## Background
A regional search and reconnaissance service wants a battery-electric unmanned single-rotor helicopter to look over ground ahead of its teams. Crews carry it in a van, start from mown grass and fly several sorties a day. The service's own workshop will assemble it and make most spares on ordinary metal, wood and plastics machines. It has no equipment for laying up or curing composites.

## Goals
- Fly for 1 hour at a sortie's mean draw of 2,100 W.
- Carry the service's day camera (32 mm square, 110 g) and thermal camera (22 mm square, 45 g); allow 0.2 kg for the pair.
- Let the cameras look all round and straight down, and keep the picture level while the aircraft banks 20°.
- Stay controllable on the way down if the drive motor stops.
- Survive a touchdown at 1 m/s.
- Let one person change the batteries in 3 minutes without tools.
- Let a person on the ground make the rotor drive safe with one visible action.

## Constraints
- Volume: 50 aircraft a year.
- Take-off mass: under 25 kg, the limit of the licence class.
- Packed for the van, within 2.2 m long, 0.5 m wide and 0.6 m high. Folding is allowed; removing the rotor is not.
- At least 40 mm between the camera unit and hard ground at rest, in every camera position.
- Batteries must suit the service's chargers: 12 lithium cells in series, 44.4 V nominal.
- Dry weather, 0 to 40 °C, dust and cut grass.
- Build cost: at most €25,000 each, cameras included, with at most €15,000 of tooling in the first year.

# The design

## What an hour in the air demands

An hour at 2,100 W takes 2,100 Wh. Two 44.4 V, 25 Ah packs hold 2,220 Wh and weigh 11 kg, half of the 22 kg I plan for.

Load cases:
- **Hover.** At the 25 kg limit, a 2.12 m rotor needs 1.3 kW ideally (245 N^1.5 / √(2 × 1.225 × 3.53 m²)). With blade drag, tail rotor and losses, I estimate 2.6 kW from the batteries at 22 kg.
- **Drive.** 18 N m at the mast continuously and 38 N m at peak, at 1,300 rpm.
- **Touchdown.** 25 kg at 1 m/s is 12.5 J.

## Rotor, drive and tail

| Choice | Taken | Rejected, and why |
|---|---|---|
| Rotor | 2.12 m | 1.7 m: 1.6 kW ideal at 25 kg, a quarter more |
| Drive | One 10:1 gear stage | Motor on the mast: at the torque per kilogram of the 0.82 kg motor chosen, 38 N m means about 8 kg |
| Tail drive | Belt from the mast | Own motor: loses yaw control if its supply fails |
| Blade | Aluminium spar, spruce behind | Solid aluminium: about 1.6 kg, pulling some 17 kN on a 17 kN bearing |
| Shell | Two thermoformed halves | Injection moulding: tools for a 1.23 m body would break the €15,000 limit |

The tail shaft sits 1,260 mm behind the mast, which leaves 32 mm between the two discs in plan. Any more main rotor radius would lengthen the boom by as much.

## From motor to mast

The motor gives 4 N m at peak, or 40 N m at the mast before losses, against 38. At 350 rpm/V its torque constant is 0.027 N m/A, so the 38 N m peak takes about 140 A, before losses, from a 150 A controller. That peak is 5.2 kW from a 5 kW motor, so it is for short bursts only.

The acetal gear has module 1.5 and a 20 mm face. Tooth force is 18 N m / 93 mm = 193 N, and 408 N at peak. With a form factor of 2.35, root stress is about 15 and 32 MPa; the acetal's fatigue life at that stress in 61 °C air has yet to be calculated. The motor shaft is also held below the pinion, so the teeth can't bend it away. Spigoted pillars keep the two decks, and so both shafts' bearings, in line.

A 53 N m freewheel sits between gear and mast. The belt's drive pulley is on the mast side, so both rotors keep turning together when the motor stops. The M4 hub bolt takes 38 N m / 15 mm = 2.5 kN at each shear plane, about 330 MPa on its core.

## Holding and steering the blades

Each blade and grip pulls about 7 kN. A thrust bearing with a 17 kN static rating takes it. It enters through a side window, so the blade fork stays solid and its 10 mm bolt works in double shear: 7,000 / (2 × 78.5) = 45 MPa. The heavy spar puts the blade section's centre of mass 21 mm behind its nose, ahead of the bolt. A plain wooden blade's would lie much further back, which invites flutter.

At 21° of pitch, centrifugal force tries to flatten a blade with about 1 N m, or 30 N at the 33 mm pitch arm. One swash servo taking it alone would need 30 N × 20 mm = 0.6 N m; each is rated at 1.2.

## Yaw at the end of a thin tube

Holding 38 N m takes 38 / 1.26 = 30 N of tail thrust. That bends the 30 × 1 mm boom at its rear clamp by 31 N m: 49 MPa. The tail turns six times as fast as the main rotor. Its belt pulls roughly 75 N at peak; belt life is to be tested.

I estimate that the tail grips need 0.4 N m at the servo, against 0.9 rated; this is to be tested. The bell crank pushes the pitch ring from below and, through a fork, from above, so the slider can't cock.

## A camera that looks under the belly

Three hollow direct-drive motors carry the head. Pan is endless through a slip ring, roll is ±25°, and tilt reaches 90° down. A 0.35 kg head balanced to 10 mm needs 0.034 N m; the tilt motor is rated at 0.07. Roll, with about 0.5 kg, needs 0.05 against 0.15. In pan, the weight behind the axis asks about 0.06 N m at 20° of aircraft pitch, also against 0.15.

## Landing on the legs, not the camera

A 16 × 2 mm leg yields when 276 MPa × 275 mm³ / 103 mm = 740 N acts at its foot. Four legs limit the landing to 3.0 kN, or 14 g at 22 kg. The equipment mounts must bear that too; their strength is still to be worked out. Legs and cushions should absorb about 14 J.

## Changing 11 kg of battery by hand

Both packs ride on one tray under the mast and plug in as it slides forward. By 150 mm of travel the last ears are in the flared ends of the rails' lips. Two thumb screws, on hatch and tray, are the only fasteners that the crew undoes. A pull-out arming plug on the right flank breaks the motor supply.

## Materials and processes at 50 a year

| Pieces | Material | Process and what it asks |
|---|---|---|
| Side frames, tray, shelves, dock plate | 6061 sheet | Laser-cut; flat, no bends |
| Decks, clamps, hub | 6061 | Milled; cutter radii inside |
| Main blade grips, leg posts | 7075 | Grips turned, then milled; posts milled |
| Main gear / pinion | Acetal / 42CrMo4 | Hobbed |
| Mast, spindles | Hardened shaft steel | Cut and drilled |
| Main blades | 7075 and spruce | Routed, glued in a half lap, matched in pairs |
| Shell halves | ABS, 1.6 mm | Thermoformed; 4° draft, openings routed |
| Cowl, hatch, gear guard, gimbal's arms and housings | PA12 | Powder-printed; no tooling |

Motors, servos, bearings, belt, cameras and radio are bought. The cradle for the folded blades is knife-cut from foam and not drawn in the model.

## Leads and cooling air

The 44.4 V leads stay ahead of the mast. Three of the autopilot's leads run along the left frame in four clips. The main gear's rim stands out of that frame 7.5 mm below them and could cut a loose one in flight, so a guard covers it from above and outside. It stays 3 mm clear of the gear, which has 0.2 mm of end play, grows by 0.3 mm when 30 K warm and bends by an estimated 1 mm under its peak thrust of 408 N × tan 15° = 109 N. Inside the frame, the nearest motor lead runs 5 mm outside the same rim, so a cable tie, not drawn in the model, holds the three motor leads to the deck pillar beside them. Tail leads lie outside the boom, because the belt runs inside it. A fan draws 45 m³/h through the cowl; carrying off 320 W warms the air by 21 K.

## Building and servicing it

The belt is endless, so it goes through the boom and round each pulley before that pulley gets its shaft. Decks, frames (the left one with its gear guard), legs, rotor head, tail controls and gimbal follow, then shell and blades. Later, the belt is tensioned by drawing the boom aft; its clamp screws are reached through the open belly.

## Check against the brief

| Target | Verdict |
|---|---|
| 1 hour at 2,100 W | Missed: 51 min with a fifth in reserve; the 63 min to empty are still to be tested |
| Cameras, 0.2 kg | Met: both have seats, and tilt needs 0.034 N m of its 0.07 |
| View, 20° bank | Angles met: endless pan, 20° up to 90° down, ±25° roll. Legs and belly cross some views, so all-round sight is not yet shown: the blocked sectors must be mapped and put to the service. A level look abeam in a 20° bank leaves no tilt to spare |
| Control after motor failure | To be tested |
| 1 m/s touchdown | To be tested: 12.5 J against an estimated 14 J |
| Battery change | No tools: met. 3 minutes: to be tested |
| Drive made safe by hand | Met: arming plug |
| Under 25 kg | To be tested: 22 kg estimated |
| Van space | Met: 1.91 × 0.43 × 0.53 m, blades folded; a foam cradle on the boom, which comes with each aircraft, holds them |
| 40 mm under camera | Met: 47 mm at the worst tilt, which leaves 7 mm for sag in cushions and isolators |
| 44.4 V chargers | Met: 12-cell packs |
| 0 to 40 °C, dust, grass | To be tested: air reaches 61 °C, and the gears run open |
| Workshop without composite equipment | Met: no composites are laid up or cured. Most spares are cut, turned or milled; gears, printed pieces and shell halves need other machines |
| €25,000 build, €15,000 tooling | Not costed: pieces, bought parts and tooling must be priced before release; thermoforming, flat sheet and catalogue parts serve it |

The weak spots are the flying time, nine minutes short once a reserve is kept, and the 32 mm between the discs in plan. I accept only the 32 mm: a flapping blade reaches no further in plan, and a bending boom draws the tail in by only a few millimetres. More cells would use up the mass margin.

Empty packs could drop 22 kg on someone, so the autopilot counts the charge through the power module's current sensor and turns for home in time to land with a fifth of it left. That return is to be tested. A full hour would then take 2,100 / 0.8 = 2,625 Wh, or 13 kg of the present packs, and the added weight raises the draw: does the service accept 51 minutes, or will it pay for lighter cells?

## Not yet released

Cells for the full hour are not in the model that follows. Its release waits for the open sums and tests above and for the service's answer on flying time, since 51 minutes miss the hour it asked for.

design.py (build123d, millimetres) builds the pieces and their assembly, and ends with product, the parts list, where each made piece names the folder of its shop programs. Its other words: bodies: what moves as one, the first standing still; joins: how the copies of a body hold; joints: a tree, each at 0 in the pose drawn; loops: pins that close a linkage; couples: gears, screws, belts and cables; cables: drawn only; order: each copy with the way it comes from, and how far; show: about six seconds of the product at work; yearly: how many are made in a year; spec: the ratings, loads, sizes and flows of such a product; drives: what moves each axis; tools: tool points with their payload; balances: it walks, flies, swims or balances. Part 1 of 5:

FILE: design.py
"""Electric reconnaissance helicopter. x runs toward the tail, y to the aircraft's right, and the mast stands on x = y = 0."""

import functools
import math
from bisect import bisect

from build123d import *


# Shell: x, heights of keel, lower crease, upper crease and back, half widths at belly, flank and shoulder. Widths
SHELL_ROWS = [
    (-455, 210, 226, 238, 267, 14, 31, 18),
    (-415, 189, 225, 241, 303, 28, 60, 38),
    (-370, 185, 232, 250, 333, 42, 82, 48),
    (-312, 184, 243, 264, 364, 54, 100, 53),
    (-275, 166, 251, 279, 383, 62, 109, 55),
    (-235, 147, 253, 300, 399, 78, 117, 57),
    (-180, 142, 249, 326, 417, 92, 124, 59),
    (-110, 140, 239, 342, 433, 98, 129, 61),
    (-10, 139, 227, 350, 446, 99, 130, 62),
    (105, 139, 217, 357, 452, 99, 129, 61),
    (150, 142, 217, 356, 453, 94, 126, 59),
    (200, 176, 236, 350, 454, 86, 119, 56),
    (250, 217, 268, 356, 453, 74, 109, 52),
    (295, 248, 293, 362, 450, 60, 98, 47),
    (355, 266, 308, 358, 439, 47, 83, 41),
    (420, 269, 314, 350, 420, 38, 68, 35),
    (470, 270, 316, 345, 400, 34, 59, 32),
    (512, 270, 317, 344, 387, 31, 53, 30),
    (560, 272, 318, 344, 383, 29, 49, 29),
    (650, 283, 322, 346, 378, 26, 42, 26),
    (756, 301, 328, 348, 374, 22, 32, 22),
]
NOSE_X, NOSE_Z = -478, 238
SHELL_END = SHELL_ROWS[-1][0]
SHELL_WALL, SEAM_GAP = 1.6, 0.4
SHELL_DRAFT = 4
FLANK_TUCK = 0.97  # width at the lower crease over that at the upper one

BELLY_RIM = [(-252, 130), (-236, 156, 20), (152, 156, 40), (212, 200, 100), (268, 240, 120), (330, 261), (330, 130)]  # the open belly, from the side
HATCH_FRONT, HATCH_KNEE, HATCH_REAR, HATCH_TOP = (232, 240), 290, 452, 284  # the batteries' way out
HATCH_GAP, HATCH_PEGS, HATCH_X, HATCH_POST_L = 0.8, (305, 435), 372, 25
HATCH_NOTCH = [(220, 84), (260, 66), (290, 45), (325, 25), (335, 4)]  # from below: it carries on the rim of the open belly
AIR_HOLES, AIR_HOLE_D, AIR_HOLE_Y = range(-336, -240, 22), 18, 16  # under the cowl
BOOM_PULL = 5  # how far the boom is drawn aft as its belt settles
MAST_NOTCH = [(-60, 470), (-60, 432, 10), (0, 433.5, 200), (60, 440, 10), (60, 470)]
CHIN_NOTCH = (26, 188.5)  # length and top of the way for the gimbal's neck
LEG_SLOT = 22
FLANK_POST, SLEEVE_POST, NOSE_POST = (212, 320), (553, 335), (-402, 291)  # x and z of the shell's side screws
FLANK_POST_L, SLEEVE_POST_L = 40, 18
DIMPLE_R, DIMPLE_DRAFT, TEARDROP_L = 7.5, 35, 85
COWL_TABS, BACK_TABS, KEEL_TABS = (-360, -228), (-75, 206, 508, 690), (-398, 690)
TAB_SCREW_Y, TAB_T, TAB_TOP = 6.5, 7, -SHELL_WALL - 0.04
LIGHT_AT, LIGHT_LENS, LIGHT_SCREWS, LIGHT_POST_L = (-10, 191), (52, 8), 33, 25
ARMING_AT, ARMING_SCREWS = (-140, 324), 22  # right side

# Nose cowl: x, top, half width
COWL_ROWS = [(-464, 349, 19), (-420, 364, 29), (-370, 379, 33), (-310, 393, 34), (-250, 407, 34), (-176, 422, 32)]
COWL_FRONT, COWL_RAKE, COWL_WALL, COWL_EDGE = (-461, 270), 6, 1.5, 8
VENTS, VENT = range(-342, -240, 12), (6, 44)  # the air inlet in its top

# Frame
HALF, PLATE = 70, 2  # half the room between the side frames; their thickness
SIDE = HALF + PLATE
FLOOR_Z, BEAM = 145, 12
LOW_DECK_Z, LOW_DECK_T, TOP_DECK_Z, TOP_DECK_T = 288, 10, 346, 6
DECK_TOP = TOP_DECK_Z + TOP_DECK_T
TOP_DECK_X, TOP_DECK_SCREWS = (-137, 104), (-84, -42, 30, 82)
PILLAR_X, PILLAR_Y, PILLAR_D, PILLAR_SPIGOT = (-102, 96), 58, 12, (8, 3)
CROSS_BAR, CROSS_BAR_X, CROSS_BAR_Z = 8, (-219, -124), 286
NOSE_BEAM_X, NOSE_BEAM_Y, NOSE_BEAM_W, NOSE_BEAM_H = (-384, -118), 30, 8, 12
NOSE_BEAM_Z = CROSS_BAR_Z + CROSS_BAR / 2
NOSE_POST_SCREW = -378
SHELF_Z, SHELF_X, SHELF_SCREWS = NOSE_BEAM_Z + NOSE_BEAM_H, (-250, -117), (-244, -177)
CONTROLLER_X, POWER_X, UNIT_SCREWS = -145, -210, (20, 42)
FAN_X, FAN_Z, FAN_SIZE, FAN_T, FAN_SCREWS, DUCT_SCREWS, DUCT_FOOT = -180, 364, 60, 25, 25, (-131, 39), 4
SIDE_UNIT_AT, SIDE_UNIT_SCREWS = (152, 272), (26, 18)  # radio on the right, backup battery on the left
RAIL_X, RAIL_SCREWS, RAIL_W, RAIL_FLARE = (-108, 102), (-85, -3, 79), 10, (20, 4)
TRAY_Z, TRAY_HALF, TRAY_EAR, TRAY_EARS = FLOOR_Z + BEAM, 64.5, 3, ((-50, -10), (55, 95))
HANDLE_X, HANDLE_H, HANDLE_D, HANDLE_Y, HANDLE_SCREWS = 152, 38, 20, (48, 61), (127, 141)
PACK_X, PACK_Y, PACK_SIZE, PACK_SCREWS = -57, 32.5, (314, 64, 120), (130, 20)
DOCK_X, DOCK_Z, DOCK_T, DOCK_SCREWS, CONNECTOR_SCREWS = CROSS_BAR_X[0] - CROSS_BAR / 2, 259, 3, 50, 18

# Landing gear
GEAR_X, LEG_X, LEG_Z, SPLAY = -3, 103, 200, 10
LEG_D, LEG_WALL, LEG_OUT, LEG_BEND_R, LEG_BEND = 16, 2, 40, 48, 75
SOCKET_L, SOCKET_W, POST_W, POST_T, LEG_BOLT_Y = 22, 26, 14, 8, 14
FOOT_R, FOOT_H, FOOT_SEAT, FOOT_SCREW_Z, FOOT_SOLE, CUSHION_H = 12.5, 24, 7, 13, 9, 12.5
SKID_D, SKID_WALL, SKID_X, SKID_Z = 10, 1, (-185, 195), 21.9

# Main drive
TIGHT = 0.01  # a bearing's seat under its size, M7
BOND = 0.04  # play for retaining compound, where a press fit in aluminium would let go when warm
END_PLAY = 0.2
MAST_D, MAST_Z = 15, (LOW_DECK_Z, 500)
# 193 N on the teeth at 18 Nm and 408 N at 38 Nm: 15 and 32 MPa at the acetal wheel's roots
MODULE, PINION_TEETH, GEAR_TEETH, HELIX, SHIFT, BACKLASH = 1.5, 12, 120, 15, 0.4, 0.15  # backlash of each wheel: the acetal one takes up 0.2 when 30 K warm
MOTOR_X = -MODULE * (PINION_TEETH + GEAR_TEETH) / 2 / math.cos(math.radians(HELIX))
MOTOR_SHAFT, MOTOR_PCD = 8, 30
GEAR_Z, GEAR_FACE, GEAR_WEB, GEAR_PCD, GEAR_RIM = 303, 20, 10, 44, 168
CLUTCH_Z, CLUTCH_L, CLUTCH_D = 299, 21, 32
PINION_FACE, PINION_L, PINION_HUB, PINION_SCREW_Z = 22, 42, 15.8, 36
TOWER_H, TOWER_FLANGE, TOWER_PCD, TOWER_SPIGOT = 40, 4, 44, 28
COLLAR_H = 8
GUARD_GAP, GUARD_WALL, GUARD_LUG, GUARD_SCREWS = 3, 2, 8, 75  # over the gear's rim, under the leads on the left frame

# Tail belt, HTD 3M
# The tail rotor turns at 7,800 rpm: the 30 N that hold the drive's peak torque take a lift coefficient of 0.85, the hover 0.4
BELT_PITCH, BELT_W, BELT_T, DRIVE_TEETH, TAIL_TEETH = 3, 6, 1.2, 120, 20
DRIVE_R, TAIL_PULLEY_R = (n * BELT_PITCH / 2 / math.pi - 0.38 for n in (DRIVE_TEETH, TAIL_TEETH))
PULLEY_Z, PULLEY_FACE, PULLEY_BOLT_Z = CLUTCH_Z + CLUTCH_L, 7, 5.5
GROOVE_DEPTH, GROOVE_R, GROOVE_FLANK, GROOVE_TIP = 1.28, 0.9, 15, 0.3
IDLER_X, IDLER_R = 80, 10
IDLER_Y = TAIL_PULLEY_R + BELT_T + IDLER_R

# Swashplate and its servos
SWASH_Z, SWASH_RISE, SERVO_BALL_R, PITCH_BALL_R = 418, 12, 44, 33
SERVOS = ((0, 1), (120, -1), (240, 1))  # azimuth, and the side on which the shaft lies
SERVO_Z, HORN, HORN_FACE, SERVO_LUG = DECK_TOP + 16, 20, 7, 7.5
SERVO_HOLES = (24, 5)  # standard servo, 48 x 10
BRACKET_T, BRACKET_SCREWS, GUIDE_SCREW_Z, GUIDE_SCREWS, GUIDE_T, GUIDE_SLEEVE = 8, 12, 14.5, 8, 4, (5, 23)
ROD_ENDS = {3: (8, 5, 3.5, 16, 8), 2: (5.5, 3.5, 2.5, 12, 6)}  # thread: ball, its half length, eye width, centre to end, thread in use
SCISSOR_PIVOT, SCISSOR_ARM, SCISSOR_LINK, SCISSOR_W = (18.5, -22.5), 38, 42, 8
BALANCE_D, BALANCE_ARC = 89, (125, 232)  # the upper ring's counterweight, in degrees from the scissor

# Main rotor
HUB_Z, AZIMUTH, ROTOR_R = 510, 19, 1060
HUB_HALF, HUB_R, HUB_NECK, HUB_DROP, HUB_BOLT_Z = 25, 15, 22, 43, -33
SPINDLE_D, GRIP_D, GRIP_SEATS, GRIP_SLOT, BLADE_BOLT = 10, 34, (26, 48, 59), 83, 106  # from the mast outward
GRIP_NEEDLES, CUP_TIGHT = (10, 14, 10), 0.025  # HK 1010, 5.1 kN static, on the hardened spindle; its seat in light metal is R6
GRIP_THRUST = (10, 26, 11)  # 51200, 17 kN static: blade and grip pull 7 kN at 1,300 rpm
GRIP_WINDOW, GRIP_FORK = 15.5, 30.2  # length of the window for the thrust bearing; across the fork, which its nut draws in to the bolt's shoulder
SPINDLE_HALF = GRIP_SEATS[2] + GRIP_THRUST[2]
ARM_SCREWS = (37, 46)
ROOT_BUSH, BLADE_BOLT_D = 14, 10
MAIN_BLADE = dict(length=ROTOR_R - BLADE_BOLT, chord=80, nose=22, thick=10, root_w=40, root_t=14, taper=(24, 120), hole=ROOT_BUSH, edge=0.8, corner=12)
SPAR_EDGE, SPAR_SWEEP, SPAR_LAP = 18, ((55, 50), (75, 18), 250), 6  # the spar ends so far behind the nose, and widens into the root

# Boom and what it carries
BOOM_Z, BOOM_D, BOOM_WALL, BOOM_START, TAIL_X = 335, 30, 1, 112, 1260
SADDLE_X, SADDLE_T, SADDLE_DROP, SADDLE_SCREWS, CAP_SCREWS, CAP_H = (126, 224), 12, 21, (-16, -6), 21, 21
BOOM_PIN = 3  # in a slot of the boom, it keeps the tail shaft level
ANTENNA_X, BOSS_R, PUCK_POST_L = 889, 23, 30
COUPLER_X, COUPLER_D, COUPLER_ROUND = (838, 874), 8, 192  # on the boom's left side, so far round from its right
COLLAR_T, COLLAR_R, COLLAR_SCREWS, SLIT, SLIT_SCREW = 10, 18.5, 14.5, 2.5, 21.5
SERVO_COLLAR_X, FIN_X = (1122, 1194), 1212
TAIL_TRAY_T, TAIL_SERVO_AT, HELIX_AT, HELIX_POST_L = 3, (1166, -29), (1147, 25), 47
FIN_TIP, FIN_T = (54, -184), 4  # thickness

# Tail rotor
TAIL_HUB_Y, TAIL_LEAN, TAIL_LAG, TAIL_R = 66, 35, 25, 168
TAIL_SHAFT_D, TAIL_SHAFT_Y, TAIL_PIN_Z = 6, (-15, 61), 11
CASE_R, CASE_X, BOOM_SEAT, CHEEK_Y, CASE_LOCK_X, CASE_LOCK_Y = 17, (-40, 12), 20, (9, 13), -31, 18.2
TAIL_HUB_HALF, TAIL_SPINDLE_D = 8, 5
TAIL_GRIP_D, TAIL_GRIP_SEATS, TAIL_GRIP_SLOT, TAIL_BOLT, TAIL_ARM, TAIL_LUG = 15, (9, 18, 23.5), 34.5, 44, 12, 4
TAIL_WINDOW, TAIL_SWELL, TAIL_FORK, TAIL_BOLT_D, TAIL_BUSH = 7, (22, 15.4), 16.2, 4, 7
TAIL_THRUST = (5, 15, 4)  # AXK 0515 between two AS washers, 9.2 kN static: blade and grip pull 1.6 kN at 7,800 rpm
TAIL_SPINDLE_HALF = TAIL_GRIP_SEATS[2] + TAIL_THRUST[2]
TAIL_BLADE = dict(length=TAIL_R - TAIL_BOLT, chord=30, nose=9, thick=3.6, root_w=16, root_t=8, taper=(9, 26), hole=TAIL_BUSH, edge=0.6, corner=4)
RING_Y, RING_BALL_R, RING_LUG_R, YOKE_Y, YOKE_T, LINK_T, LINK_SHOULDER = 26, 19, 13.5, 41, 6, 2.9, 3
CRANK_X, CRANK_SEAT, CRANK_SHOULDER = -22, -16.8, 16
FORK_X, FORK_TOP, FORK_T, FORK_SCREWS, FORK_PIN = (12.5, 22.5), 20.5, 6, (15, 20), (2, 10)  # from the tail shaft

# Gimbal
GIMBAL_X, GIMBAL_Z, HEAD_R, HEAD_FLAT, HEAD_FACE, HEAD_SPLIT, HEAD_WALL = -335, 108, 52, 41.5, (-53, 31), -22, 2.2
ARM_R, ARM_W, POD_R, POD_X = (55, 64), 24, 30, (63, 123)
YOKE_IN, YOKE_WALL, YOKE_BACK = 43, 7, 61
BIG_MOTOR, SMALL_MOTOR = (46, 22, 10, 3, (7, 16)), (35, 15, 8, 2, (5, 5))  # across, long, bore, thread, holes
PAN_Z, ISOLATOR, ISOLATOR_PITCH, MOTOR_LEAD = 200, 12, 30, 18
DAY_CAMERA, THERMAL_CAMERA = (11, 32, 26), (-17, 22, 18)  # height, body, lens
CAMERA_PLATE_X, CAMERA_PLATE_SCREWS, HEAD_SCREWS = 16, (20, 23), (32, -26)

# Wiring
LOOM_Z = 337  # the leads on the left frame, clipped where the main gear's rim runs under them
BATTERY_LEADS, CLIPS, TIES = 15, ((1, 250, (-60, 55)), (-1, LOOM_Z, (-118, -50, 50, 85))), (450, 700, 1000)

# Autopilot
SOCKETS = {  # its row, in front or behind, and y
    "right servo": (-1, 30), "rear servo": (-1, 16), "power": (-1, -0.5), "left servo": (-1, -17), "logic": (-1, -30.5),
    "radio": (1, 31), "puck": (1, 19), "helix": (1, 7), "tail servo": (1, -6), "backup": (1, -19.5), "controller": (1, -30.5),
}
PILOT_X, PILOT_SIZE, PILOT_WALL, PILOT_SCREWS = 175, (84, 104, 20), 2, (38, 48)
BOARD_SIZE, BOARD_T, BOARD_HOLES, BOARD_Z, PILOT_FEET, PILOT_SHELF_SCREWS = (66, 92), 1.6, (29, 42), 7, PILOT_SCREWS, 10

X, Y, Z = Vector(1, 0, 0), Vector(0, 1, 0), Vector(0, 0, 1)
BOTH = (1, -1)
CUT = Mode.SUBTRACT
PITCH = {2: 0.4, 2.5: 0.45, 3: 0.5, 4: 0.7, 5: 0.8, 6: 1.0, 8: 1.25}
CLEAR = {2: 2.4, 2.5: 2.9, 3: 3.4, 4: 4.5, 5: 5.5, 6: 6.6}
FEATURES = []  # holes and turned profiles, noted as they are drawn, for the machine programs


def sin(degrees):
    return math.sin(math.radians(degrees))


def cos(degrees):
    return math.cos(math.radians(degrees))


def tan(degrees):
    return math.tan(math.radians(degrees))


def polar(r, degrees, z=0):
    return Vector(r * cos(degrees), r * sin(degrees), z)


def corners(a, b):
    return [(i * a, j * b) for i in BOTH for j in BOTH]


def frame(at, z=Z, x=None):
    """The place with its origin at a point and its z axis one way."""
    z = Vector(z).normalized()
    x = Vector(x) if x is not None else X if abs(z.X) < 0.9 else Y
    return Plane(Vector(at), x - z * x.dot(z), z).location


def outline(points):
    """A face through corners (x, y) or (x, y, radius)."""
    spots, ends, edges = [Vector(p[0], p[1]) for p in points], [], []
    for i, p in enumerate(points):
        here, r = spots[i], p[2] if len(p) > 2 else 0
        back, on = (spots[i - 1] - here).normalized(), (spots[(i + 1) % len(spots)] - here).normalized()
        half = back.get_angle(on) / 2
        ends.append((here + back * (r / tan(half)), here + (back + on).normalized() * (r / sin(half) - r), here + on * (r / tan(half))) if r else (here,))
    for before, corner in zip([ends[-1], *ends], ends):
        if (corner[0] - before[-1]).length > 1e-6:
            edges.append(Edge.make_line(before[-1], corner[0]))
        if len(corner) > 1:
            edges.append(Edge.make_three_point_arc(*corner))
    face = Face(Wire(edges))
    return face if face.normal_at().Z > 0 else -face


def window(x0, x1, y0, y1, r=0):
    return outline([(x0, y0, r), (x1, y0, r), (x1, y1, r), (x0, y1, r)])


def disc(r, x=0, y=0):
    return Pos(x, y) * Face(Wire.make_circle(r))


def both_sides(points):
    """Corners of the half on +y, and their mirror images."""
    return points + [(p[0], -p[1], *p[2:]) for p in reversed(points)]


def blended(faces, r):
    """Faces united, with the cutter's radius in each inside corner."""
    face = faces[0].fuse(*faces[1:]).clean().face()
    hollow = lambda v: sum(face.is_inside(Vector(v) + polar(0.05, a + 7)) for a in range(0, 360, 15)) > 13
    return face.fillet_2d(r, [v for v in face.vertices() if hollow(v)])


def prism(face, low, high, plane=Plane.XY, mode=Mode.ADD):
    extrude(plane.offset(low) * face, high - low, dir=plane.z_dir, mode=mode)


SIDE_VIEW = Plane(Vector(), X, -Y)  # x and z; it is extruded toward -y
END_VIEW = Plane.YZ


def block(x0, x1, y0, y1, z0, z1, mode=Mode.ADD):
    prism(window(x0, x1, y0, y1), z0, z1, mode=mode)


def peg(d, at, way, length, mode=Mode.ADD):
    add(Solid.make_cylinder(d / 2, length, Plane(frame(at, way))), mode=mode)


def spun(points, place=Location(), mode=Mode.ADD):
    """Revolves corners (r, z) about the z axis of a place."""
    revolve(place * (Plane.XZ * outline(points)), Axis(place.position, Plane(place).z_dir), mode=mode)


def turned(outside, inside=()):
    """A piece from the lathe: both profiles (r, z) run from its lower end to its upper one."""
    FEATURES.append(dict(kind="profile", outside=outside, inside=inside))
    spun([*outside, *reversed(inside or [(0, outside[0][1]), (0, outside[-1][1])])])


def steps(z, *lengths, edge=0.3, inside=False):
    """A stepped profile from height z: (diameter, up to) for each step, with a chamfer at both ends."""
    points, way = [], 1 if inside else -1
    for d, top in lengths:
        points += [(d / 2, z), (d / 2, top)]
        z = top
    (r0, z0), (r1, z1) = points[0], points[-1]
    return [(r0 + way * edge, z0), (r0, z0 + edge), *points[1:-1], (r1, z1 - edge), (r1 + way * edge, z1)] if edge else points


def hole(d, at, way, depth, kind="drill", lead=0):
    """A drilled, reamed or bored hole; lead is the chamfer at its mouth."""
    FEATURES.append(dict(kind=kind, d=d, at=Vector(at), way=Vector(way).normalized(), depth=depth, lead=lead))
    mouth = [(d / 2 + lead, 0), (d / 2, lead)] if lead else [(d / 2, 0)]
    spun([(0, 0), *mouth, (d / 2, depth), (0, depth)], frame(at, way), CUT)


def tapped(m, at, way, depth, through=False):
    """A metric thread; a blind one is drilled two pitches deeper."""
    core, drilled = round(m - PITCH[m], 2), depth if through else depth + 2 * PITCH[m]
    FEATURES.append(dict(kind="tap", d=m, at=Vector(at), way=Vector(way).normalized(), depth=depth, through=through, core=core, drilled=drilled))
    end = [(0, depth)] if through else [(core / 2, depth), (core / 2, drilled), (0, drilled + core / 2 / tan(59))]
    spun([(0, 0), (m / 2, 0), (m / 2, depth), *end], frame(at, way), CUT)


def plate(face, thickness, holes=(), windows=()):
    """A flat piece with round holes (d, x, y) and windows."""
    prism(face.cut(*windows, *(disc(d / 2, x, y) for d, x, y in holes)).face() if holes or windows else face, 0, thickness)


def teeth(count, shift, face, hand):
    """A helical gear from z = 0, with a tooth centred on +x at half its face."""
    pitch_r = MODULE * count / 2 / cos(HELIX)
    pressure = math.atan(tan(20) / cos(HELIX))
    base, root, tip = pitch_r * math.cos(pressure), pitch_r + MODULE * (shift - 1.25), pitch_r + MODULE * (shift + 1)
    involute = lambda a: math.tan(a) - a
    thick = (math.pi / 2 + 2 * shift * tan(20)) / count - BACKLASH / 2 / pitch_r
    half = lambda r: math.degrees(thick + involute(pressure) - involute(math.acos(min(base / r, 1))))
    twist, low, edges = hand * math.degrees(face * tan(HELIX) / pitch_r), max(base, root), []
    for k in range(count):
        at = 360 * k / count - twist / 2
        up, down = ([polar(r, at + side * half(r)) for r in (low, (low + tip) / 2, tip)] for side in (-1, 1))
        following = at + 360 / count
        edges += [Edge.make_three_point_arc(*up), Edge.make_line(up[2], down[2]), Edge.make_three_point_arc(*down[::-1])]
        floor = (down[0], polar(root, at + 180 / count), polar(low, following - half(low)))
        edges.append(Edge.make_three_point_arc(*floor) if low > root else Edge.make_line(floor[0], floor[2]))
    return Solid.extrude_linear_with_rotation(Face(Wire(edges)), (0, 0, 0), (0, 0, face), twist)


def shell_row(x):
    """The shell's sizes at x, on curves that pass through its rows and never overshoot them."""
    k = min(max(bisect([r[0] for r in SHELL_ROWS], x) - 1, 0), len(SHELL_ROWS) - 2)

    def rate(i, j):
        i = min(max(i, 0), len(SHELL_ROWS) - 2)
        return (SHELL_ROWS[i + 1][j] - SHELL_ROWS[i][j]) / (SHELL_ROWS[i + 1][0] - SHELL_ROWS[i][0])

    def slope(i, j):
        p, q = rate(i - 1, j), rate(i, j)
        return 2 * p * q / (p + q) if p * q > 0 else 0

    a, b = SHELL_ROWS[k : k + 2]
    h = b[0] - a[0]
    t = (x - a[0]) / h
    return [(1 + 2 * t) * (1 - t) ** 2 * a[j] + t * (1 - t) ** 2 * h * slope(k, j) + t * t * (3 - 2 * t) * b[j] + t * t * (t - 1) * h * slope(k + 1, j) for j in range(1, 8)]


def shell_corners(x, wall=0, past=0):
    """The six corners of the right half's section at x, from keel to back: a wall inside the skin, and so far past the seam."""
    keel, low, high, back, belly, flank, shoulder = shell_row(x)
    lean = math.tan(math.radians(SHELL_DRAFT))
    corners = [Vector(x, y, z) for y, z in ((0, keel), (belly, keel + lean * belly), (FLANK_TUCK * flank, low), (flank, high), (shoulder, back - lean * shoulder), (0, back))]
    if not wall and not past:
        return corners
    ahead, behind, facets = shell_corners(x - 1), shell_corners(x + 1), []
    for i, (a, b) in enumerate(zip(corners, corners[1:])):
        out = Vector(0, b.Z - a.Z, a.Y - b.Y).normalized()
        flare = (behind[i] + behind[i + 1] - ahead[i] - ahead[i + 1]).dot(out) / 4
        facets.append((out, out.dot(a) - wall * math.hypot(1, flare)))
    seam = (-Y, past)
    return [Vector(x, (c * m.Z - d * n.Z) / (det := n.Y * m.Z - n.Z * m.Y), (d * n.Y - c * m.Y) / det) for (n, c), (m, d) in zip([seam, *facets], [*facets, seam])]


def shell_curves(corners):
    """Control points of a section: full curves at belly and shoulder, and a soft crease above and below the flank."""
    c = corners
    b, d, e = (c[i] + (c[i + 1] - c[i]) * share for i, share in ((1, 0.65), (2, 0.5), (3, 0.22)))
    a, f = (c[i] + (c[j] - c[i]) * (0.5 * c[i].Y / (c[i].Y - c[j].Y)) for i, j in ((1, 0), (4, 5)))
    return [(c[0], a), (a, c[1], b), (b, c[2], c[2], d), (d, c[3], c[3], e), (e, c[4], f), (f, c[5])]


@functools.cache
def shell_body(wall=0):
    """The right half of the fuselage as a solid; with a wall, the room inside it, which runs past the seam and the open end."""
    first, past = SHELL_ROWS[0][0], 7 if wall else 1
    stations = [first + 8, first + 20, *range(first + 35, SHELL_END - 20, 22), SHELL_END + bool(wall)]
    root = shell_corners(first, wall, past)
    nose = [[Vector(NOSE_X + wall + (first - NOSE_X - wall) * f * f, p.Y * f if p.Y > 0 else p.Y, NOSE_Z + (p.Z - NOSE_Z) * f) for p in root] for f in (0.08, 0.25, 0.45, 0.65, 0.83, 1)]
    sections = nose + [shell_corners(x, wall, past) for x in stations]
    body = Solid.make_loft([Wire([*(Edge.make_bezier(*points) for points in shell_curves(c)), Edge.make_line(c[5], c[0])]) for c in sections])
    return body if wall else body.split(Plane.XZ, Keep.BOTTOM)


def bezier(points, t):
    return points[0] if len(points) == 1 else bezier([a + (b - a) * t for a, b in zip(points, points[1:])], t)


def skin_at(x, z, wall=0):
    """The point of the right half at x and z."""
    curve = next(c for c in shell_curves(shell_corners(x, wall)) if z <= c[-1].Z)
    low, high = 0, 1
    for _ in range(30):
        low, high = (t, high) if bezier(curve, t := (low + high) / 2).Z < z else (low, t)
    return bezier(curve, low)


def skin_normal(x, z):
    return (skin_at(x, z + 0.5) - skin_at(x, z - 0.5)).cross(skin_at(x + 1, z) - skin_at(x - 1, z)).normalized()


def seam_place(x, top=True):
    """The place on the seam at x, on the skin, with z pointing out."""
    ahead, here, behind = (shell_corners(x + d)[5 if top else 0] for d in (-5, 0, 5))
    along = (behind - ahead).normalized() * (1 if top else -1)
    return frame(here, along.cross(Y), along)


def seam_screw(place, side, height=0):
    """The place of a seam screw on one half: square to the skin, and so high above it."""
    return place * Pos(0, side * TAB_SCREW_Y, -TAB_SCREW_Y * tan(SHELL_DRAFT)) * Rot(-side * SHELL_DRAFT, 0, 0) * Pos(0, 0, height)


COWL_SEAMS = [seam_place(x) for x in COWL_TABS]
OPEN_SEAMS = [seam_place(x) for x in BACK_TABS] + [seam_place(x, False) for x in KEEL_TABS]
DIMPLES = [(*FLANK_POST, SIDE + FLANK_POST_L + SHELL_WALL, 0), (*SLEEVE_POST, BOSS_R + SLEEVE_POST_L + SHELL_WALL, TEARDROP_L)]
NOSE_SPOT, NOSE_OUT = skin_at(*NOSE_POST), skin_normal(*NOSE_POST)


def sided(v, side):
    return Vector(v.X, side * v.Y, v.Z)


def dimple(x, z, floor, tail, wall):
    """The flat seat of a side screw, round or drawn out aft to a point."""
    wires = []
    for rise in (0, 12):
        grow = wall * tan(45 - DIMPLE_DRAFT / 2) + rise * tan(DIMPLE_DRAFT)
        big, small = DIMPLE_R + grow, 1 + grow
        if tail:
            a = math.degrees(math.acos((big - small) / tail))
            wire = Wire([
                Edge.make_three_point_arc(polar(big, a), -X * big, polar(big, -a)),
                Edge.make_line(polar(big, -a), X * tail + polar(small, -a)),
                Edge.make_three_point_arc(X * tail + polar(small, -a), X * (tail + small), X * tail + polar(small, a)),
                Edge.make_line(X * tail + polar(small, a), polar(big, a)),
            ])
        else:
            wire = Wire.make_circle(big)
        wires.append(frame((x, floor - wall + rise, z), Y) * wire)
    return Solid.make_loft(wires, ruled=True)


@functools.cache
def dimpled_body(wall=0):
    return shell_body(wall).cut(*(dimple(*d, wall) for d in DIMPLES))


def hatch_outline(gap=0):
    front, low = HATCH_FRONT
    return outline([(front + gap, 150), (front + gap, low - gap / 2, 10), (HATCH_KNEE + gap / 3, HATCH_TOP - gap, 20), (HATCH_REAR - gap, HATCH_TOP - gap, 10), (HATCH_REAR - gap, 150)])


def shell_openings(side):
    """What the router cuts from a half, seen from the side."""
    slots = [Pos(GEAR_X + end * LEG_X, LEG_Z) * Rot(0, 0, end * SPLAY) * outline([(-LEG_SLOT / 2, -70), (LEG_SLOT / 2, -70), (LEG_SLOT / 2, LEG_SLOT / 2, LEG_SLOT / 2), (-LEG_SLOT / 2, LEG_SLOT / 2, LEG_SLOT / 2)]) for end in BOTH]
    chin = window(GIMBAL_X - CHIN_NOTCH[0] / 2, GIMBAL_X + CHIN_NOTCH[0] / 2, 165, CHIN_NOTCH[1], 5.5)
    long, high = ((size + 2) / 2 for size in LIGHT_LENS)
    light = Pos(*LIGHT_AT) * window(-long, long, -high, high, high)
    sleeve = Pos(*SLEEVE_POST) * window(-2.5, BOOM_PULL + 2.5, -2.5, 2.5, 2.5)
    return {"belly": outline(BELLY_RIM).fuse(hatch_outline(), *slots).clean().face(), "mast": outline(MAST_NOTCH), "chin": chin, "light": light, "sleeve screw": sleeve, **({"arming plug": disc(13, *ARMING_AT)} if side > 0 else {})}


def shell_half(side):
    half = dimpled_body() - dimpled_body(SHELL_WALL)
    with BuildPart() as part:
        add(half if side > 0 else half.mirror(Plane.XZ))
        block(NOSE_X - 5, SHELL_END + 5, -SEAM_GAP / 2, SEAM_GAP / 2, 100, 500, CUT)
        for opening in shell_openings(side).values():
            prism(opening, -150, 150, SIDE_VIEW, CUT)
        x, z, floor, _ = DIMPLES[0]
        hole(5, (x, side * (floor + 1), z), -Y * side, 4)
        for x in AIR_HOLES:
            place = seam_place(x) * Pos(0, side * AIR_HOLE_Y, 1)
            hole(AIR_HOLE_D, place.position, -Plane(place).z_dir, 6)
        hole(5, sided(NOSE_SPOT + NOSE_OUT, side), -sided(NOSE_OUT, side), 4)
        for seam in COWL_SEAMS + OPEN_SEAMS:
            place = seam_screw(seam, side, 1)
            hole(4, place.position, -Plane(place).z_dir, 4)
    return part.part


def make_left_shell():
    return shell_half(-1)


def make_right_shell():
    return shell_half(1)


HATCH_SEAT, HATCH_FLOOR = BOOM_Z - BOSS_R - HATCH_POST_L, 2.5


def make_belly_hatch():
    """Closes the batteries' way out. Four pegs find it in the shell, and a thumb screw in its dish holds it."""
    dish, keel = Pos(HATCH_X, 0, 0), shell_row(HATCH_X)[0] - 5
    cone = lambda grow, top: Solid.revolve(dish * (Plane.XZ * outline([(0, keel), (22 + grow, keel), (15 + grow, top, 3 + grow), (0, top)])), 360, Axis(dish.position, Z))
    room = Solid.extrude(SIDE_VIEW.offset(-150) * hatch_outline(HATCH_GAP), -Y * 150) - Solid.extrude(outline(both_sides(HATCH_NOTCH)), Z * HATCH_TOP)
    with BuildPart() as part:
        add((shell_body() & room) - shell_body(SHELL_WALL))
        for x in HATCH_PEGS:
            y = skin_at(x + 3, HATCH_TOP, SHELL_WALL).Y - 3.5
            add(Solid.make_cylinder(2.5, 22, Plane((x, y, HATCH_TOP - 16))) & shell_body(SHELL_WALL / 2))
        add(cone(2, HATCH_SEAT).split(Plane.XZ, Keep.BOTTOM) & shell_body(SHELL_WALL / 2))
        add(cone(0, HATCH_SEAT - HATCH_FLOOR), mode=CUT)
        mirror(about=Plane.XZ)
        peg(5, (HATCH_X, 0, HATCH_SEAT), -Z, HATCH_FLOOR, CUT)
    return part.part


def cowl_body(wall):
    rows = COWL_ROWS[:-1] + [(COWL_ROWS[-1][0] - wall, *COWL_ROWS[-1][1:])]
    sections = [(END_VIEW.offset(x) * outline([(-half + wall, 250), (half - wall, 250), (half - wall, top - wall, COWL_EDGE - wall), (-half + wall, top - wall, COWL_EDGE - wall)])).outer_wire() for x, top, half in rows]
    front = Plane((COWL_FRONT[0] + wall, 0, COWL_FRONT[1]), z_dir=(cos(COWL_RAKE), 0, -sin(COWL_RAKE)))
    body = Solid.make_loft(sections).split(front, Keep.TOP)
    rim = [e for e in body.edges() if abs(front.to_local_coords(e.center()).Z) < 1e-3 and e.center().Z > 260]
    return body.fillet(6 - wall, rim)


COWL_SEAT = 2.5  # from the shell to the heads of the cowl's screws


def make_nose_cowl():
    outer = cowl_body(0)
    with BuildPart() as part:
        add(outer - cowl_body(COWL_WALL))
        for x in VENTS:
            prism(Pos(x, 0) * window(-VENT[0] / 2, VENT[0] / 2, -VENT[1] / 2, VENT[1] / 2, 2.5), 340, 430, mode=CUT)
        for seam in COWL_SEAMS:
            add(Solid.extrude(seam * Pos(0, 0, -4) * window(-5.5, 5.5, -TAB_SCREW_Y - 7.5, TAB_SCREW_Y + 7.5, 5), Plane(seam).z_dir * 70) & cowl_body(COWL_WALL / 2))
        seat = Pos(0, 0, 0.1) * shell_body()
        add(seat, mode=CUT)
        add(seat.mirror(Plane.XZ), mode=CUT)
        for seam in COWL_SEAMS:
            for side in BOTH:
                spun([(0, -4), (1.8, -4), (1.8, 0), (3.3, 0), (3.3, 70), (0, 70)], seam_screw(seam, side, COWL_SEAT), CUT)
    return part.part


def make_seam_tab():
    """Lies under the seam and takes a screw from each half."""
    wide = TAB_SCREW_Y + 5
    with BuildPart() as part:
        prism(outline([(0, TAB_TOP), *((side * wide, TAB_TOP - wide * tan(SHELL_DRAFT) - drop, r) for side, drop, r in ((1, 0, 0.5), (1, TAB_T, 1), (-1, TAB_T, 1), (-1, 0, 0.5)))]), -4, 4, END_VIEW)
        for side in BOTH:
            spun([(0, 1), (2, 1), (2, -5), (1.7, -5), (1.7, -TAB_T - 2), (0, -TAB_T - 2)], seam_screw(Location(), side, TAB_TOP), CUT)
    return part.part


NOSE_BRIDGE = Vector(NOSE_POST_SCREW, 0, NOSE_BEAM_Z)


def make_nose_bridge():
    """Carries the nose of the shell on the ends of the gimbal beams."""
    with BuildPart() as part:
        plate(window(-17, 5, -NOSE_BEAM_Y - 5, NOSE_BEAM_Y + 5, 4), -6, [(CLEAR[3], 0, side * NOSE_BEAM_Y) for side in BOTH], [window(-12, 0, -20, 20, 4)])
        for side in BOTH:
            place = frame(sided(NOSE_SPOT - NOSE_OUT * (SHELL_WALL + 0.3) - NOSE_BRIDGE, side), sided(NOSE_OUT, side))
            spun([(0, 0), (4.2, 0), (5, -2), (5, -16), (0, -16)], place)
            spun([(0, 0), (2.5, 0), (2.5, -7), (2.2, -7), (2.2, -11), (0, -11)], place, CUT)
    return part.part


def post(d, length, m):
    """A round spacer, tapped at both ends."""
    with BuildPart() as part:
        turned(steps(0, (d, length)))
        tapped(m, Z * length, -Z, 2.5 * m)
        tapped(m, Z * 0, Z, 2.5 * m)
    return part.part


def make_flank_post():
    return post(10, FLANK_POST_L, 4)


def make_light_post():
    return post(6, LIGHT_POST_L, 3)


def make_helix_post():
    return post(8, HELIX_POST_L, 3)


def leg_line(end, z):
    """x on the line of a front (-1) or rear (1) leg post at height z."""
    return GEAR_X + end * (LEG_X + (LEG_Z - z) * tan(SPLAY))


FLOOR_SCREW_Z, LOW_SCREW_Z = FLOOR_Z + BEAM / 2, LOW_DECK_Z + LOW_DECK_T / 2
FRAME_SCREWS = {
    "Deck screw": [(x, TOP_DECK_Z + TOP_DECK_T / 2) for x in TOP_DECK_SCREWS] + [(0, LOW_SCREW_Z)],
    "Saddle screw": [(x, BOOM_Z + z) for x in SADDLE_X for z in SADDLE_SCREWS],
    "Cross bar screw": [(x, CROSS_BAR_Z) for x in CROSS_BAR_X],
    "Rail screw": [(x, FLOOR_SCREW_Z) for x in RAIL_SCREWS],
}
POST_SCREWS = [(leg_line(end, z), z) for end in BOTH for z in (FLOOR_SCREW_Z, LOW_SCREW_Z)]
LIGHT_POSTS = [(LIGHT_AT[0] + end * LIGHT_SCREWS, LIGHT_AT[1]) for end in BOTH]
SIDE_UNIT_HOLES = [(SIDE_UNIT_AT[0] + x, SIDE_UNIT_AT[1] + z) for x, z in corners(*SIDE_UNIT_SCREWS)]
ARMING_HOLES = [(ARMING_AT[0] + end * ARMING_SCREWS, ARMING_AT[1]) for end in BOTH]
GUARD_HOLES = [(end * GUARD_SCREWS, GEAR_Z + GEAR_FACE / 2) for end in BOTH]


def make_side_frame():
    edge = [(-135, FLOOR_Z, 8), (122, FLOOR_Z, 6), (122, 215, 20), (188, 246, 10), (196, 296, 15), (234, 306, 6), (234, 338, 6), (110, 338, 10), (96, DECK_TOP + 2, 6), (22, DECK_TOP + 2, 4), (16, DECK_TOP - 1, 4), (-12, DECK_TOP - 1, 4), (-18, DECK_TOP + 2, 4), (-166, DECK_TOP + 2, 10), (-182, 296, 12), (-227, 296, 6), (-227, 268, 10)]
    windows = [
        window(-70, 70, GEAR_Z - 3, GEAR_Z + GEAR_FACE + 5, 5),  # the main gear reaches through
        window(-106, -80, 304, 338, 8),
        outline([(-88, 204, 8), (-14, 204, 6), (-78, 282, 6)]),
        outline([(8, 204, 6), (82, 204, 8), (72, 282, 6)]),
        outline([(-3, 208, 6), (58, 282, 6), (-64, 282, 6)]),
        window(-90, 84, 163, 180, 6),
        outline([(-126, 175, 5), (-110, 274, 8), (-206, 274, 5)]),
    ]
    small = [*(p for spots in FRAME_SCREWS.values() for p in spots), *LIGHT_POSTS, *SIDE_UNIT_HOLES, *ARMING_HOLES, *GUARD_HOLES]
    with BuildPart() as part:
        plate(outline(edge), PLATE, [*((CLEAR[3], *p) for p in small), *((CLEAR[4], *p) for p in (*POST_SCREWS, FLANK_POST)), (24, *ARMING_AT), (28, *SIDE_UNIT_AT)], windows)
    return part.part


def servo_place(azimuth, side):
    """A swash servo: its origin on the output shaft, z toward the mast."""
    out, round_ = polar(1, azimuth), polar(side, azimuth + 90)
    return frame(out * (SERVO_BALL_R + ROD_ENDS[3][1] + HORN_FACE) + round_ * HORN + Z * SERVO_Z, -out, -round_)


def bracket_place(azimuth, side):
    """The middle of a servo's seat: y up, z outward."""
    return frame((servo_place(azimuth, side) * Pos(10, 0, -SERVO_LUG)).position, polar(1, azimuth), polar(1, azimuth + 90))


BRACKET_FEET = [(bracket_place(*s) * Pos(end * BRACKET_SCREWS, 0, -BRACKET_T / 2)).position for s in SERVOS for end in BOTH]
MOTOR_HOLES = [X * MOTOR_X + polar(MOTOR_PCD / 2, a) for a in range(45, 360, 90)]
TOWER_HOLES = [polar(TOWER_PCD / 2, a) for a in range(45, 360, 90)]
PILLARS = [Vector(x, side * PILLAR_Y) for x in PILLAR_X for side in BOTH]
PILLAR_L = TOP_DECK_Z - LOW_DECK_Z - LOW_DECK_T


def pillar_seats(z, way, thickness):
    for p in PILLARS:
        hole(CLEAR[4], p + Z * z, way, thickness)
        hole(PILLAR_SPIGOT[0], p + Z * z, way, PILLAR_SPIGOT[1] + 0.2, "bore", 0.3)


def make_deck_pillar():
    """Its spigots hold the two decks, and so the bearings of mast and motor shaft, in line."""
    spigot, length = PILLAR_SPIGOT
    with BuildPart() as part:
        turned(steps(-length, (spigot - 0.02, 0), (PILLAR_D, PILLAR_L), (spigot - 0.02, PILLAR_L + length)))
        tapped(4, -Z * length, Z, 14)
        tapped(4, Z * (PILLAR_L + length), -Z, 14)
    return part.part


def make_top_deck():
    """Carries motor, bearing tower, servos and idlers."""
    front, rear = TOP_DECK_X
    with BuildPart() as part:
        prism(outline(both_sides([(front, 45, 4), (front + 25, HALF, 6), (rear, HALF, 3), (rear, 48, 6), (rear - 14, 34, 6)])), 0, TOP_DECK_T)
        for side in BOTH:
            prism(outline([(x, side * y, 6) for x, y in ((-116, 24), (-46, 24), (-52, 58), (-84, 58), (-92, 50), (-116, 50))]), 0, TOP_DECK_T, mode=CUT)
            prism(outline([(x, side * y, 6) for x, y in ((4, 36), (40, 26), (76, 34), (76, 58), (4, 58))]), 0, TOP_DECK_T, mode=CUT)
        hole(TOWER_SPIGOT, Z * TOP_DECK_T, -Z, TOP_DECK_T, "bore", 0.3)
        hole(19, (MOTOR_X, 0, TOP_DECK_T), -Z, TOP_DECK_T, "bore", 0.3)
        for p in MOTOR_HOLES:
            hole(CLEAR[4], p + Z * TOP_DECK_T, -Z, TOP_DECK_T)
        for p in BRACKET_FEET:
            hole(CLEAR[3], (p.X, p.Y, TOP_DECK_T), -Z, TOP_DECK_T)
        for p in TOWER_HOLES:
            tapped(4, p + Z * TOP_DECK_T, -Z, TOP_DECK_T, through=True)
        pillar_seats(0, Z, TOP_DECK_T)
        for side in BOTH:
            tapped(4, (DUCT_SCREWS[0], side * DUCT_SCREWS[1], TOP_DECK_T), -Z, TOP_DECK_T, through=True)
            tapped(5, (IDLER_X, side * IDLER_Y, TOP_DECK_T), -Z, TOP_DECK_T, through=True)
            for x in TOP_DECK_SCREWS:
                tapped(3, (x, side * HALF, TOP_DECK_T / 2), -Y * side, 7)
    return part.part


def make_lower_deck():
    """Takes the rotor's lift at the foot of the mast, and holds the end of the motor shaft."""
    front, rear = (leg_line(end, LOW_SCREW_Z) for end in (-1, 1))
    nose, tail = PILLAR_X[0] - 8, PILLAR_X[1] + 8
    half = [
        (MOTOR_X - 13, 10, 6), (front - 7, 18, 8), (front - 7, 44, 6), (nose, 50, 6), (nose, HALF, 4), (front + 7, HALF, 2), (front + 7, 40, 20), (front + 30, 10, 20), (-30, 10, 20), (-7, 24, 10), (-7, HALF, 2),
        (7, HALF, 2), (7, 24, 10), (30, 10, 20), (rear - 26, 10, 20), (rear - 7, 36, 20), (rear - 7, HALF, 2), (tail, HALF, 4), (tail, 50, 6), (rear + 7, 44, 6),
    ]
    with BuildPart() as part:
        prism(outline(both_sides(half)), 0, LOW_DECK_T)
        hole(24, Z * 0, Z, LOW_DECK_T, "bore")
        hole(28 - TIGHT, Z * 0, Z, 7, "bore", 0.3)  # 6902
        hole(13, X * MOTOR_X, Z, LOW_DECK_T)
        hole(16 + BOND, X * MOTOR_X, Z, 5, "bore", 0.3)  # 688
        pillar_seats(LOW_DECK_T, -Z, LOW_DECK_T)
        for side in BOTH:
            for x in (front, rear):
                tapped(4, (x, side * HALF, LOW_DECK_T / 2), -Y * side, 11)
            tapped(3, (0, side * HALF, LOW_DECK_T / 2), -Y * side, 7)
    return part.part


def make_floor_beam():
    """Ties the leg posts together under the batteries."""
    with BuildPart() as part:
        block(-BEAM / 2, BEAM / 2, -HALF, HALF, -BEAM / 2, BEAM / 2)
        tapped(4, Z * BEAM / 2, -Z, BEAM, through=True)
        for side in BOTH:
            block(-BEAM, BEAM, *sorted((side * 5, side * 59)), BEAM / 2 - 3, BEAM, CUT)  # passes the battery screws
            tapped(4, Y * side * HALF, -Y * side, 11)
    return part.part


def make_cross_bar():
    with BuildPart() as part:
        block(-CROSS_BAR / 2, CROSS_BAR / 2, -HALF, HALF, -CROSS_BAR / 2, CROSS_BAR / 2)
        for side in BOTH:
            tapped(3, Y * side * HALF, -Y * side, 7)
            hole(CLEAR[3], (0, side * NOSE_BEAM_Y, CROSS_BAR / 2), -Z, CROSS_BAR)
            tapped(3, (-CROSS_BAR / 2, side * DOCK_SCREWS, 0), X, CROSS_BAR, through=True)
    return part.part


DOCK_HOLES = [(side * DOCK_SCREWS, CROSS_BAR_Z) for side in BOTH]
CONNECTOR_HOLES = [(side * PACK_Y + end * CONNECTOR_SCREWS, DOCK_Z) for side in BOTH for end in BOTH]


def make_dock_plate():
    """Holds the two connectors on to which the battery cassette slides."""
    windows = [window(side * PACK_Y - 12.5, side * PACK_Y + 12.5, DOCK_Z - 5.5, DOCK_Z + 5.5, 2) for side in BOTH]
    with BuildPart() as part:
        plate(window(-58, 58, DOCK_Z - 10, NOSE_BEAM_Z, 4), DOCK_T, [(CLEAR[3], *p) for p in DOCK_HOLES + CONNECTOR_HOLES], windows)
    return part.part


def make_gimbal_beam():
    with BuildPart() as part:
        block(*NOSE_BEAM_X, -NOSE_BEAM_W / 2, NOSE_BEAM_W / 2, 0, NOSE_BEAM_H)
        for x in (NOSE_POST_SCREW, GIMBAL_X - ISOLATOR_PITCH, GIMBAL_X + ISOLATOR_PITCH, *SHELF_SCREWS, *CROSS_BAR_X):
            tapped(3, (x, 0, NOSE_BEAM_H), -Z, NOSE_BEAM_H, through=True)
    return part.part


UNIT_HOLES = [(x + dx, y) for x in (CONTROLLER_X, POWER_X) for dx, y in corners(*UNIT_SCREWS)]
SHELF_HOLES = [(x, side * NOSE_BEAM_Y) for x in SHELF_SCREWS for side in BOTH]


def make_power_shelf():
    """Under motor controller and power module."""
    with BuildPart() as part:
        plate(window(*SHELF_X, -50, 50, 5), PLATE, [(CLEAR[3], *p) for p in UNIT_HOLES + SHELF_HOLES], [window(x - 20, x + 20, -20, 20, 6) for x in (CONTROLLER_X, POWER_X)])
    return part.part


def make_fan_duct():
    """Origin in the middle of the fan's face. Open below, it leads the air over the controller's fins to the motor."""
    half, deck, feet = FAN_SIZE / 2 + 4, DECK_TOP - FAN_Z, TOP_DECK_X[0] - FAN_X
    with BuildPart() as part:
        prism(window(-half, half, 3 - half, half, 4) - disc(FAN_SIZE / 2 - 1.5), 0, 7, END_VIEW)
        prism((window(-half, half, 3 - half, half, 4) - window(2 - half, half - 2, -2 * half, half - 2, 2)).face(), 0, feet - 0.5, END_VIEW)
        for side in BOTH:
            block(feet - 4, feet + 19, *sorted((side * (half - 2), side * half)), deck, half - 4)
            block(feet - 0.5, feet + 13, *sorted((side * (half - 2), side * (DUCT_SCREWS[1] + 5))), deck, deck + DUCT_FOOT)
            peg(4.6, (DUCT_SCREWS[0] - FAN_X, side * DUCT_SCREWS[1], deck), Z, DUCT_FOOT, CUT)
        for y, z in corners(FAN_SCREWS, FAN_SCREWS):
            peg(5, (0, y, z), X, 7, CUT)
    return part.part


def make_battery_rail():
    """x along the aircraft, z from the side frame inward, y up from the frame's lower edge."""
    length = RAIL_X[1] - RAIL_X[0]
    with BuildPart() as part:
        prism(outline([(0, 0), (BEAM + 9, 0), (BEAM + 9, 4.5), (BEAM + 2.5, 4.5), (BEAM + 2.5, 2), (BEAM, 2), (BEAM, RAIL_W), (0, RAIL_W)]), -length / 2, length / 2, END_VIEW)
        for end in BOTH:
            prism(outline([(end * (length / 2 - RAIL_FLARE[0]), BEAM + 2.5), (end * length / 2, BEAM + 2.5), (end * length / 2, BEAM + 2.5 + RAIL_FLARE[1])]), 2, 4.5, mode=CUT)
        for x in RAIL_SCREWS:
            tapped(3, (x - sum(RAIL_X) / 2, BEAM / 2, RAIL_W), -Z, RAIL_W, through=True)
    return part.part


PACK_HOLES = [(PACK_X + x, side * PACK_Y + y) for side in BOTH for x, y in corners(*PACK_SCREWS)]
LATCH_X = leg_line(1, FLOOR_SCREW_Z)
HANDLE_HOLES = [(x, side * sum(HANDLE_Y) / 2) for x in HANDLE_SCREWS for side in BOTH]


def make_battery_tray():
    """Slides out aft with both packs, which unplugs them. Only its ears lie under the rails' lips, and they are free after 150 mm."""
    front, rear = PACK_X - PACK_SIZE[0] / 2, HANDLE_SCREWS[1] + 7
    ears = [corner for a, b in TRAY_EARS for corner in ((a - 10, TRAY_HALF, 5), (a, TRAY_HALF + TRAY_EAR, 5), (b, TRAY_HALF + TRAY_EAR, 5), (b + 6, TRAY_HALF, 5))]
    edge = both_sides([(front, 56, 4), (front + 30, TRAY_HALF, 20), *ears, (rear, TRAY_HALF, 6)])
    windows = [window(x - 38, x + 38, side * PACK_Y - 21, side * PACK_Y + 21, 8) for x in (PACK_X - 82, PACK_X, PACK_X + 82) for side in BOTH]
    with BuildPart() as part:
        plate(outline(edge), PLATE, [(CLEAR[4], LATCH_X, 0), *((CLEAR[4], *p) for p in PACK_HOLES + HANDLE_HOLES)], [*windows, window(rear - 28, rear - 8, -40, 40, 8)])
    return part.part

def make_battery_handle():
    """A bar for a whole hand, on the tray's top face."""
    front, rear = HANDLE_SCREWS[0] - 7, HANDLE_SCREWS[1] + 7
    with BuildPart() as part:
        peg(HANDLE_D, (HANDLE_X, -HANDLE_Y[1], HANDLE_H), Y, 2 * HANDLE_Y[1])
        for side in BOTH:
            prism(outline([(front, 0), (rear, 0), (HANDLE_X + 8, HANDLE_H - 2), (HANDLE_X - 6, HANDLE_H + 6), (front, 12, 6)]), *sorted(side * y for y in HANDLE_Y), SIDE_VIEW)
        peg(HANDLE_D - 7, (HANDLE_X, -HANDLE_Y[1], HANDLE_H), Y, 2 * HANDLE_Y[1], CUT)
        for p in HANDLE_HOLES:
            spun([(0, 0), (2.5, 0), (2.5, 7), (2.2, 7), (2.2, 9), (0, 9)], Pos(*p), CUT)
    return part.part


def make_leg_post():
    """Origin on the leg's axis, y along the post, z out from the side frame."""
    low, high = ((z - LEG_Z) / cos(SPLAY) for z in (FLOOR_SCREW_Z, LOW_SCREW_Z))
    w, s = POST_W / 2, SOCKET_W / 2
    half = [(-w, low - 6, 5), (-w, -s - 20, 30), (-s, -s, 10), (-s, s, 10), (-w, s + 30, 30), (-w, high + 6, 5)]
    with BuildPart() as part:
        prism(outline(half + [(-x, y, r) for x, y, r in reversed(half)]), 0, POST_T)
        prism(window(-s, s, -s + 2, s - 2, 6), 0, SOCKET_L)
        hole(LEG_D + 0.1, Z * SOCKET_L, -Z, SOCKET_L, "bore", 0.5)
        hole(4.1, (s, 0, LEG_BOLT_Y), -X, SOCKET_W)
        for y in (low, high):
            hole(CLEAR[4], (0, y, POST_T), -Z, POST_T)
    return part.part


LEG_DROP = (LEG_Z - SKID_Z) / cos(SPLAY)
LEG_STRAIGHT = (LEG_DROP - LEG_BEND_R * (1 - cos(LEG_BEND))) / sin(LEG_BEND)
LEG_DOWN = Vector(0, -sin(LEG_BEND), cos(LEG_BEND))
LEG_KNEE = Vector(0, -LEG_BEND_R * (1 - cos(LEG_BEND)), LEG_OUT + LEG_BEND_R * sin(LEG_BEND))
LEG_FOOT = LEG_KNEE + LEG_DOWN * LEG_STRAIGHT  # on the skid's axis
TRACK = 2 * (SIDE + LEG_FOOT.Z)
FOOT_SCREW_WAY = X.cross(LEG_DOWN)


def make_leg():
    with BuildPart() as part:
        with BuildLine():
            Line(Z * 0, Z * LEG_OUT)
            TangentArc(Z * LEG_OUT, LEG_KNEE, tangent=Z)
            Line(LEG_KNEE, LEG_FOOT - LEG_DOWN * FOOT_SEAT)
        with BuildSketch():
            Circle(LEG_D / 2)
            Circle(LEG_D / 2 - LEG_WALL, mode=CUT)
        sweep()
        hole(4.1, (LEG_D / 2, 0, LEG_BOLT_Y), -X, LEG_D)
        hole(4.8, LEG_FOOT - LEG_DOWN * FOOT_SCREW_Z + FOOT_SCREW_WAY * LEG_D / 2, -FOOT_SCREW_WAY, LEG_D)
    return part.part


SKID_SLANT = math.degrees(math.asin(sin(SPLAY) * sin(LEG_BEND)))


def make_foot():
    """Origin on the skid's axis, z up the leg."""
    skid = Vector(cos(SKID_SLANT), 0, sin(SKID_SLANT))
    flat = FOOT_R * tan(22.5)
    with BuildPart() as part:
        turned([(FOOT_R - 0.3, -FOOT_SOLE), (FOOT_R, 0.3 - FOOT_SOLE), (FOOT_R, FOOT_SCREW_Z + flat), (LEG_D / 2 + 1.5, FOOT_H)])
        hole(LEG_D + 0.1, Z * FOOT_H, -Z, FOOT_H - FOOT_SEAT, "bore", 0.5)
        hole(SKID_D + 0.1, skid * 15, -skid, 30)
        for z in (FOOT_SCREW_Z, 0):
            tapped(4, (0, FOOT_R, z), -Y, 2 * FOOT_R, through=True)
    return part.part


def make_skid():
    with BuildPart() as part:
        prism(disc(SKID_D / 2) - disc(SKID_D / 2 - SKID_WALL), 0, SKID_X[1] - SKID_X[0])
    return part.part


def make_boom_saddle():
    """Origin on the boom's axis, x across the aircraft, y up."""
    with BuildPart() as part:
        plate(window(-HALF, HALF, -SADDLE_DROP, -1, 1.5), SADDLE_T, [(BOOM_D, 0, 0)], [window(min(s * 29, s * 57), max(s * 29, s * 57), -17, -5, 4) for s in BOTH])
        hole(BOOM_PIN - 0.02, (0, -SADDLE_DROP, SADDLE_T / 2), Y, SADDLE_DROP - BOOM_D / 2 + 0.5, "ream")
        for side in BOTH:
            hole(CLEAR[4], (side * CAP_SCREWS, -SADDLE_DROP, SADDLE_T / 2), Y, SADDLE_DROP - 1)
            for y in SADDLE_SCREWS:
                tapped(3, (side * HALF, y, SADDLE_T / 2), -X * side, 7)
    return part.part


def make_boom_cap():
    with BuildPart() as part:
        half = [(27, 1, 1), (27, 11, 2), (16, 11, 3), (16, CAP_H + 2, 2)]
        plate(outline(half + [(-x, y, r) for x, y, r in reversed(half)]), SADDLE_T, [(BOOM_D, 0, 0)])
        for side in BOTH:
            tapped(4, (side * CAP_SCREWS, 11, SADDLE_T / 2), -Y, 10, through=True)
            tapped(3, (side * PILOT_SHELF_SCREWS, CAP_H + 2, SADDLE_T / 2), -Y, 7)
    return part.part


BOOM_END = TAIL_X + CASE_X[0] + BOOM_SEAT
BOOM_SLOT = (SADDLE_X[0] - BOOM_START + 5, BOOM_PIN / 2 + 0.05)  # length and half width


def make_boom():
    with BuildPart() as part:
        prism(disc(BOOM_D / 2) - disc(BOOM_D / 2 - BOOM_WALL), 0, BOOM_END - BOOM_START, END_VIEW)
        hole(3.2, (TAIL_X + CASE_LOCK_X - BOOM_START, -BOOM_D / 2, 0), Y, 3)
        prism(window(-5, BOOM_SLOT[0], -BOOM_SLOT[1], BOOM_SLOT[1], BOOM_SLOT[1]), -BOOM_D / 2, 0, mode=CUT)
    return part.part


def slit_ring(*lugs):
    """A ring for the boom with its ears on +y, drawn shut by one screw."""
    plate(blended([disc(COLLAR_R - 0.3), window(-6.5, 6.5, 0, SLIT_SCREW + 4, 1.5), *lugs], 2), COLLAR_T, [(BOOM_D, 0, 0)], [window(-SLIT / 2, SLIT / 2, 0, 30)])
    hole(CLEAR[3], (6.5, SLIT_SCREW, COLLAR_T / 2), -X, 6.5)
    tapped(3, (-6.5, SLIT_SCREW, COLLAR_T / 2), X, 6.5, through=True)


def make_boom_collar():
    with BuildPart() as part:
        slit_ring(outline([(-19, -COLLAR_R, 1.5), (19, -COLLAR_R, 1.5), (19, -7, 3), (15.5, 0), (-15.5, 0), (-19, -7, 3)]))
        for side in BOTH:
            tapped(3, (side * COLLAR_SCREWS, -COLLAR_R, COLLAR_T / 2), Y, 7)
    return part.part


def make_post_collar():
    with BuildPart() as part:
        slit_ring(window(-BOSS_R, BOSS_R, -5.5, 5.5, 0.5))
        for side in BOTH:
            tapped(4, (side * BOSS_R, 0, COLLAR_T / 2), -X * side, BOSS_R - BOOM_D / 2 + 0.5, through=True)
    return part.part


TAIL_TRAY_Z = BOOM_Z - COLLAR_R - TAIL_TRAY_T
TAIL_SERVO_HOLES = [(TAIL_SERVO_AT[0] - 10 + x, TAIL_SERVO_AT[1] + y) for x, y in corners(*SERVO_HOLES)]
TAIL_TRAY_HOLES = [(x, side * COLLAR_SCREWS) for x in SERVO_COLLAR_X for side in BOTH]
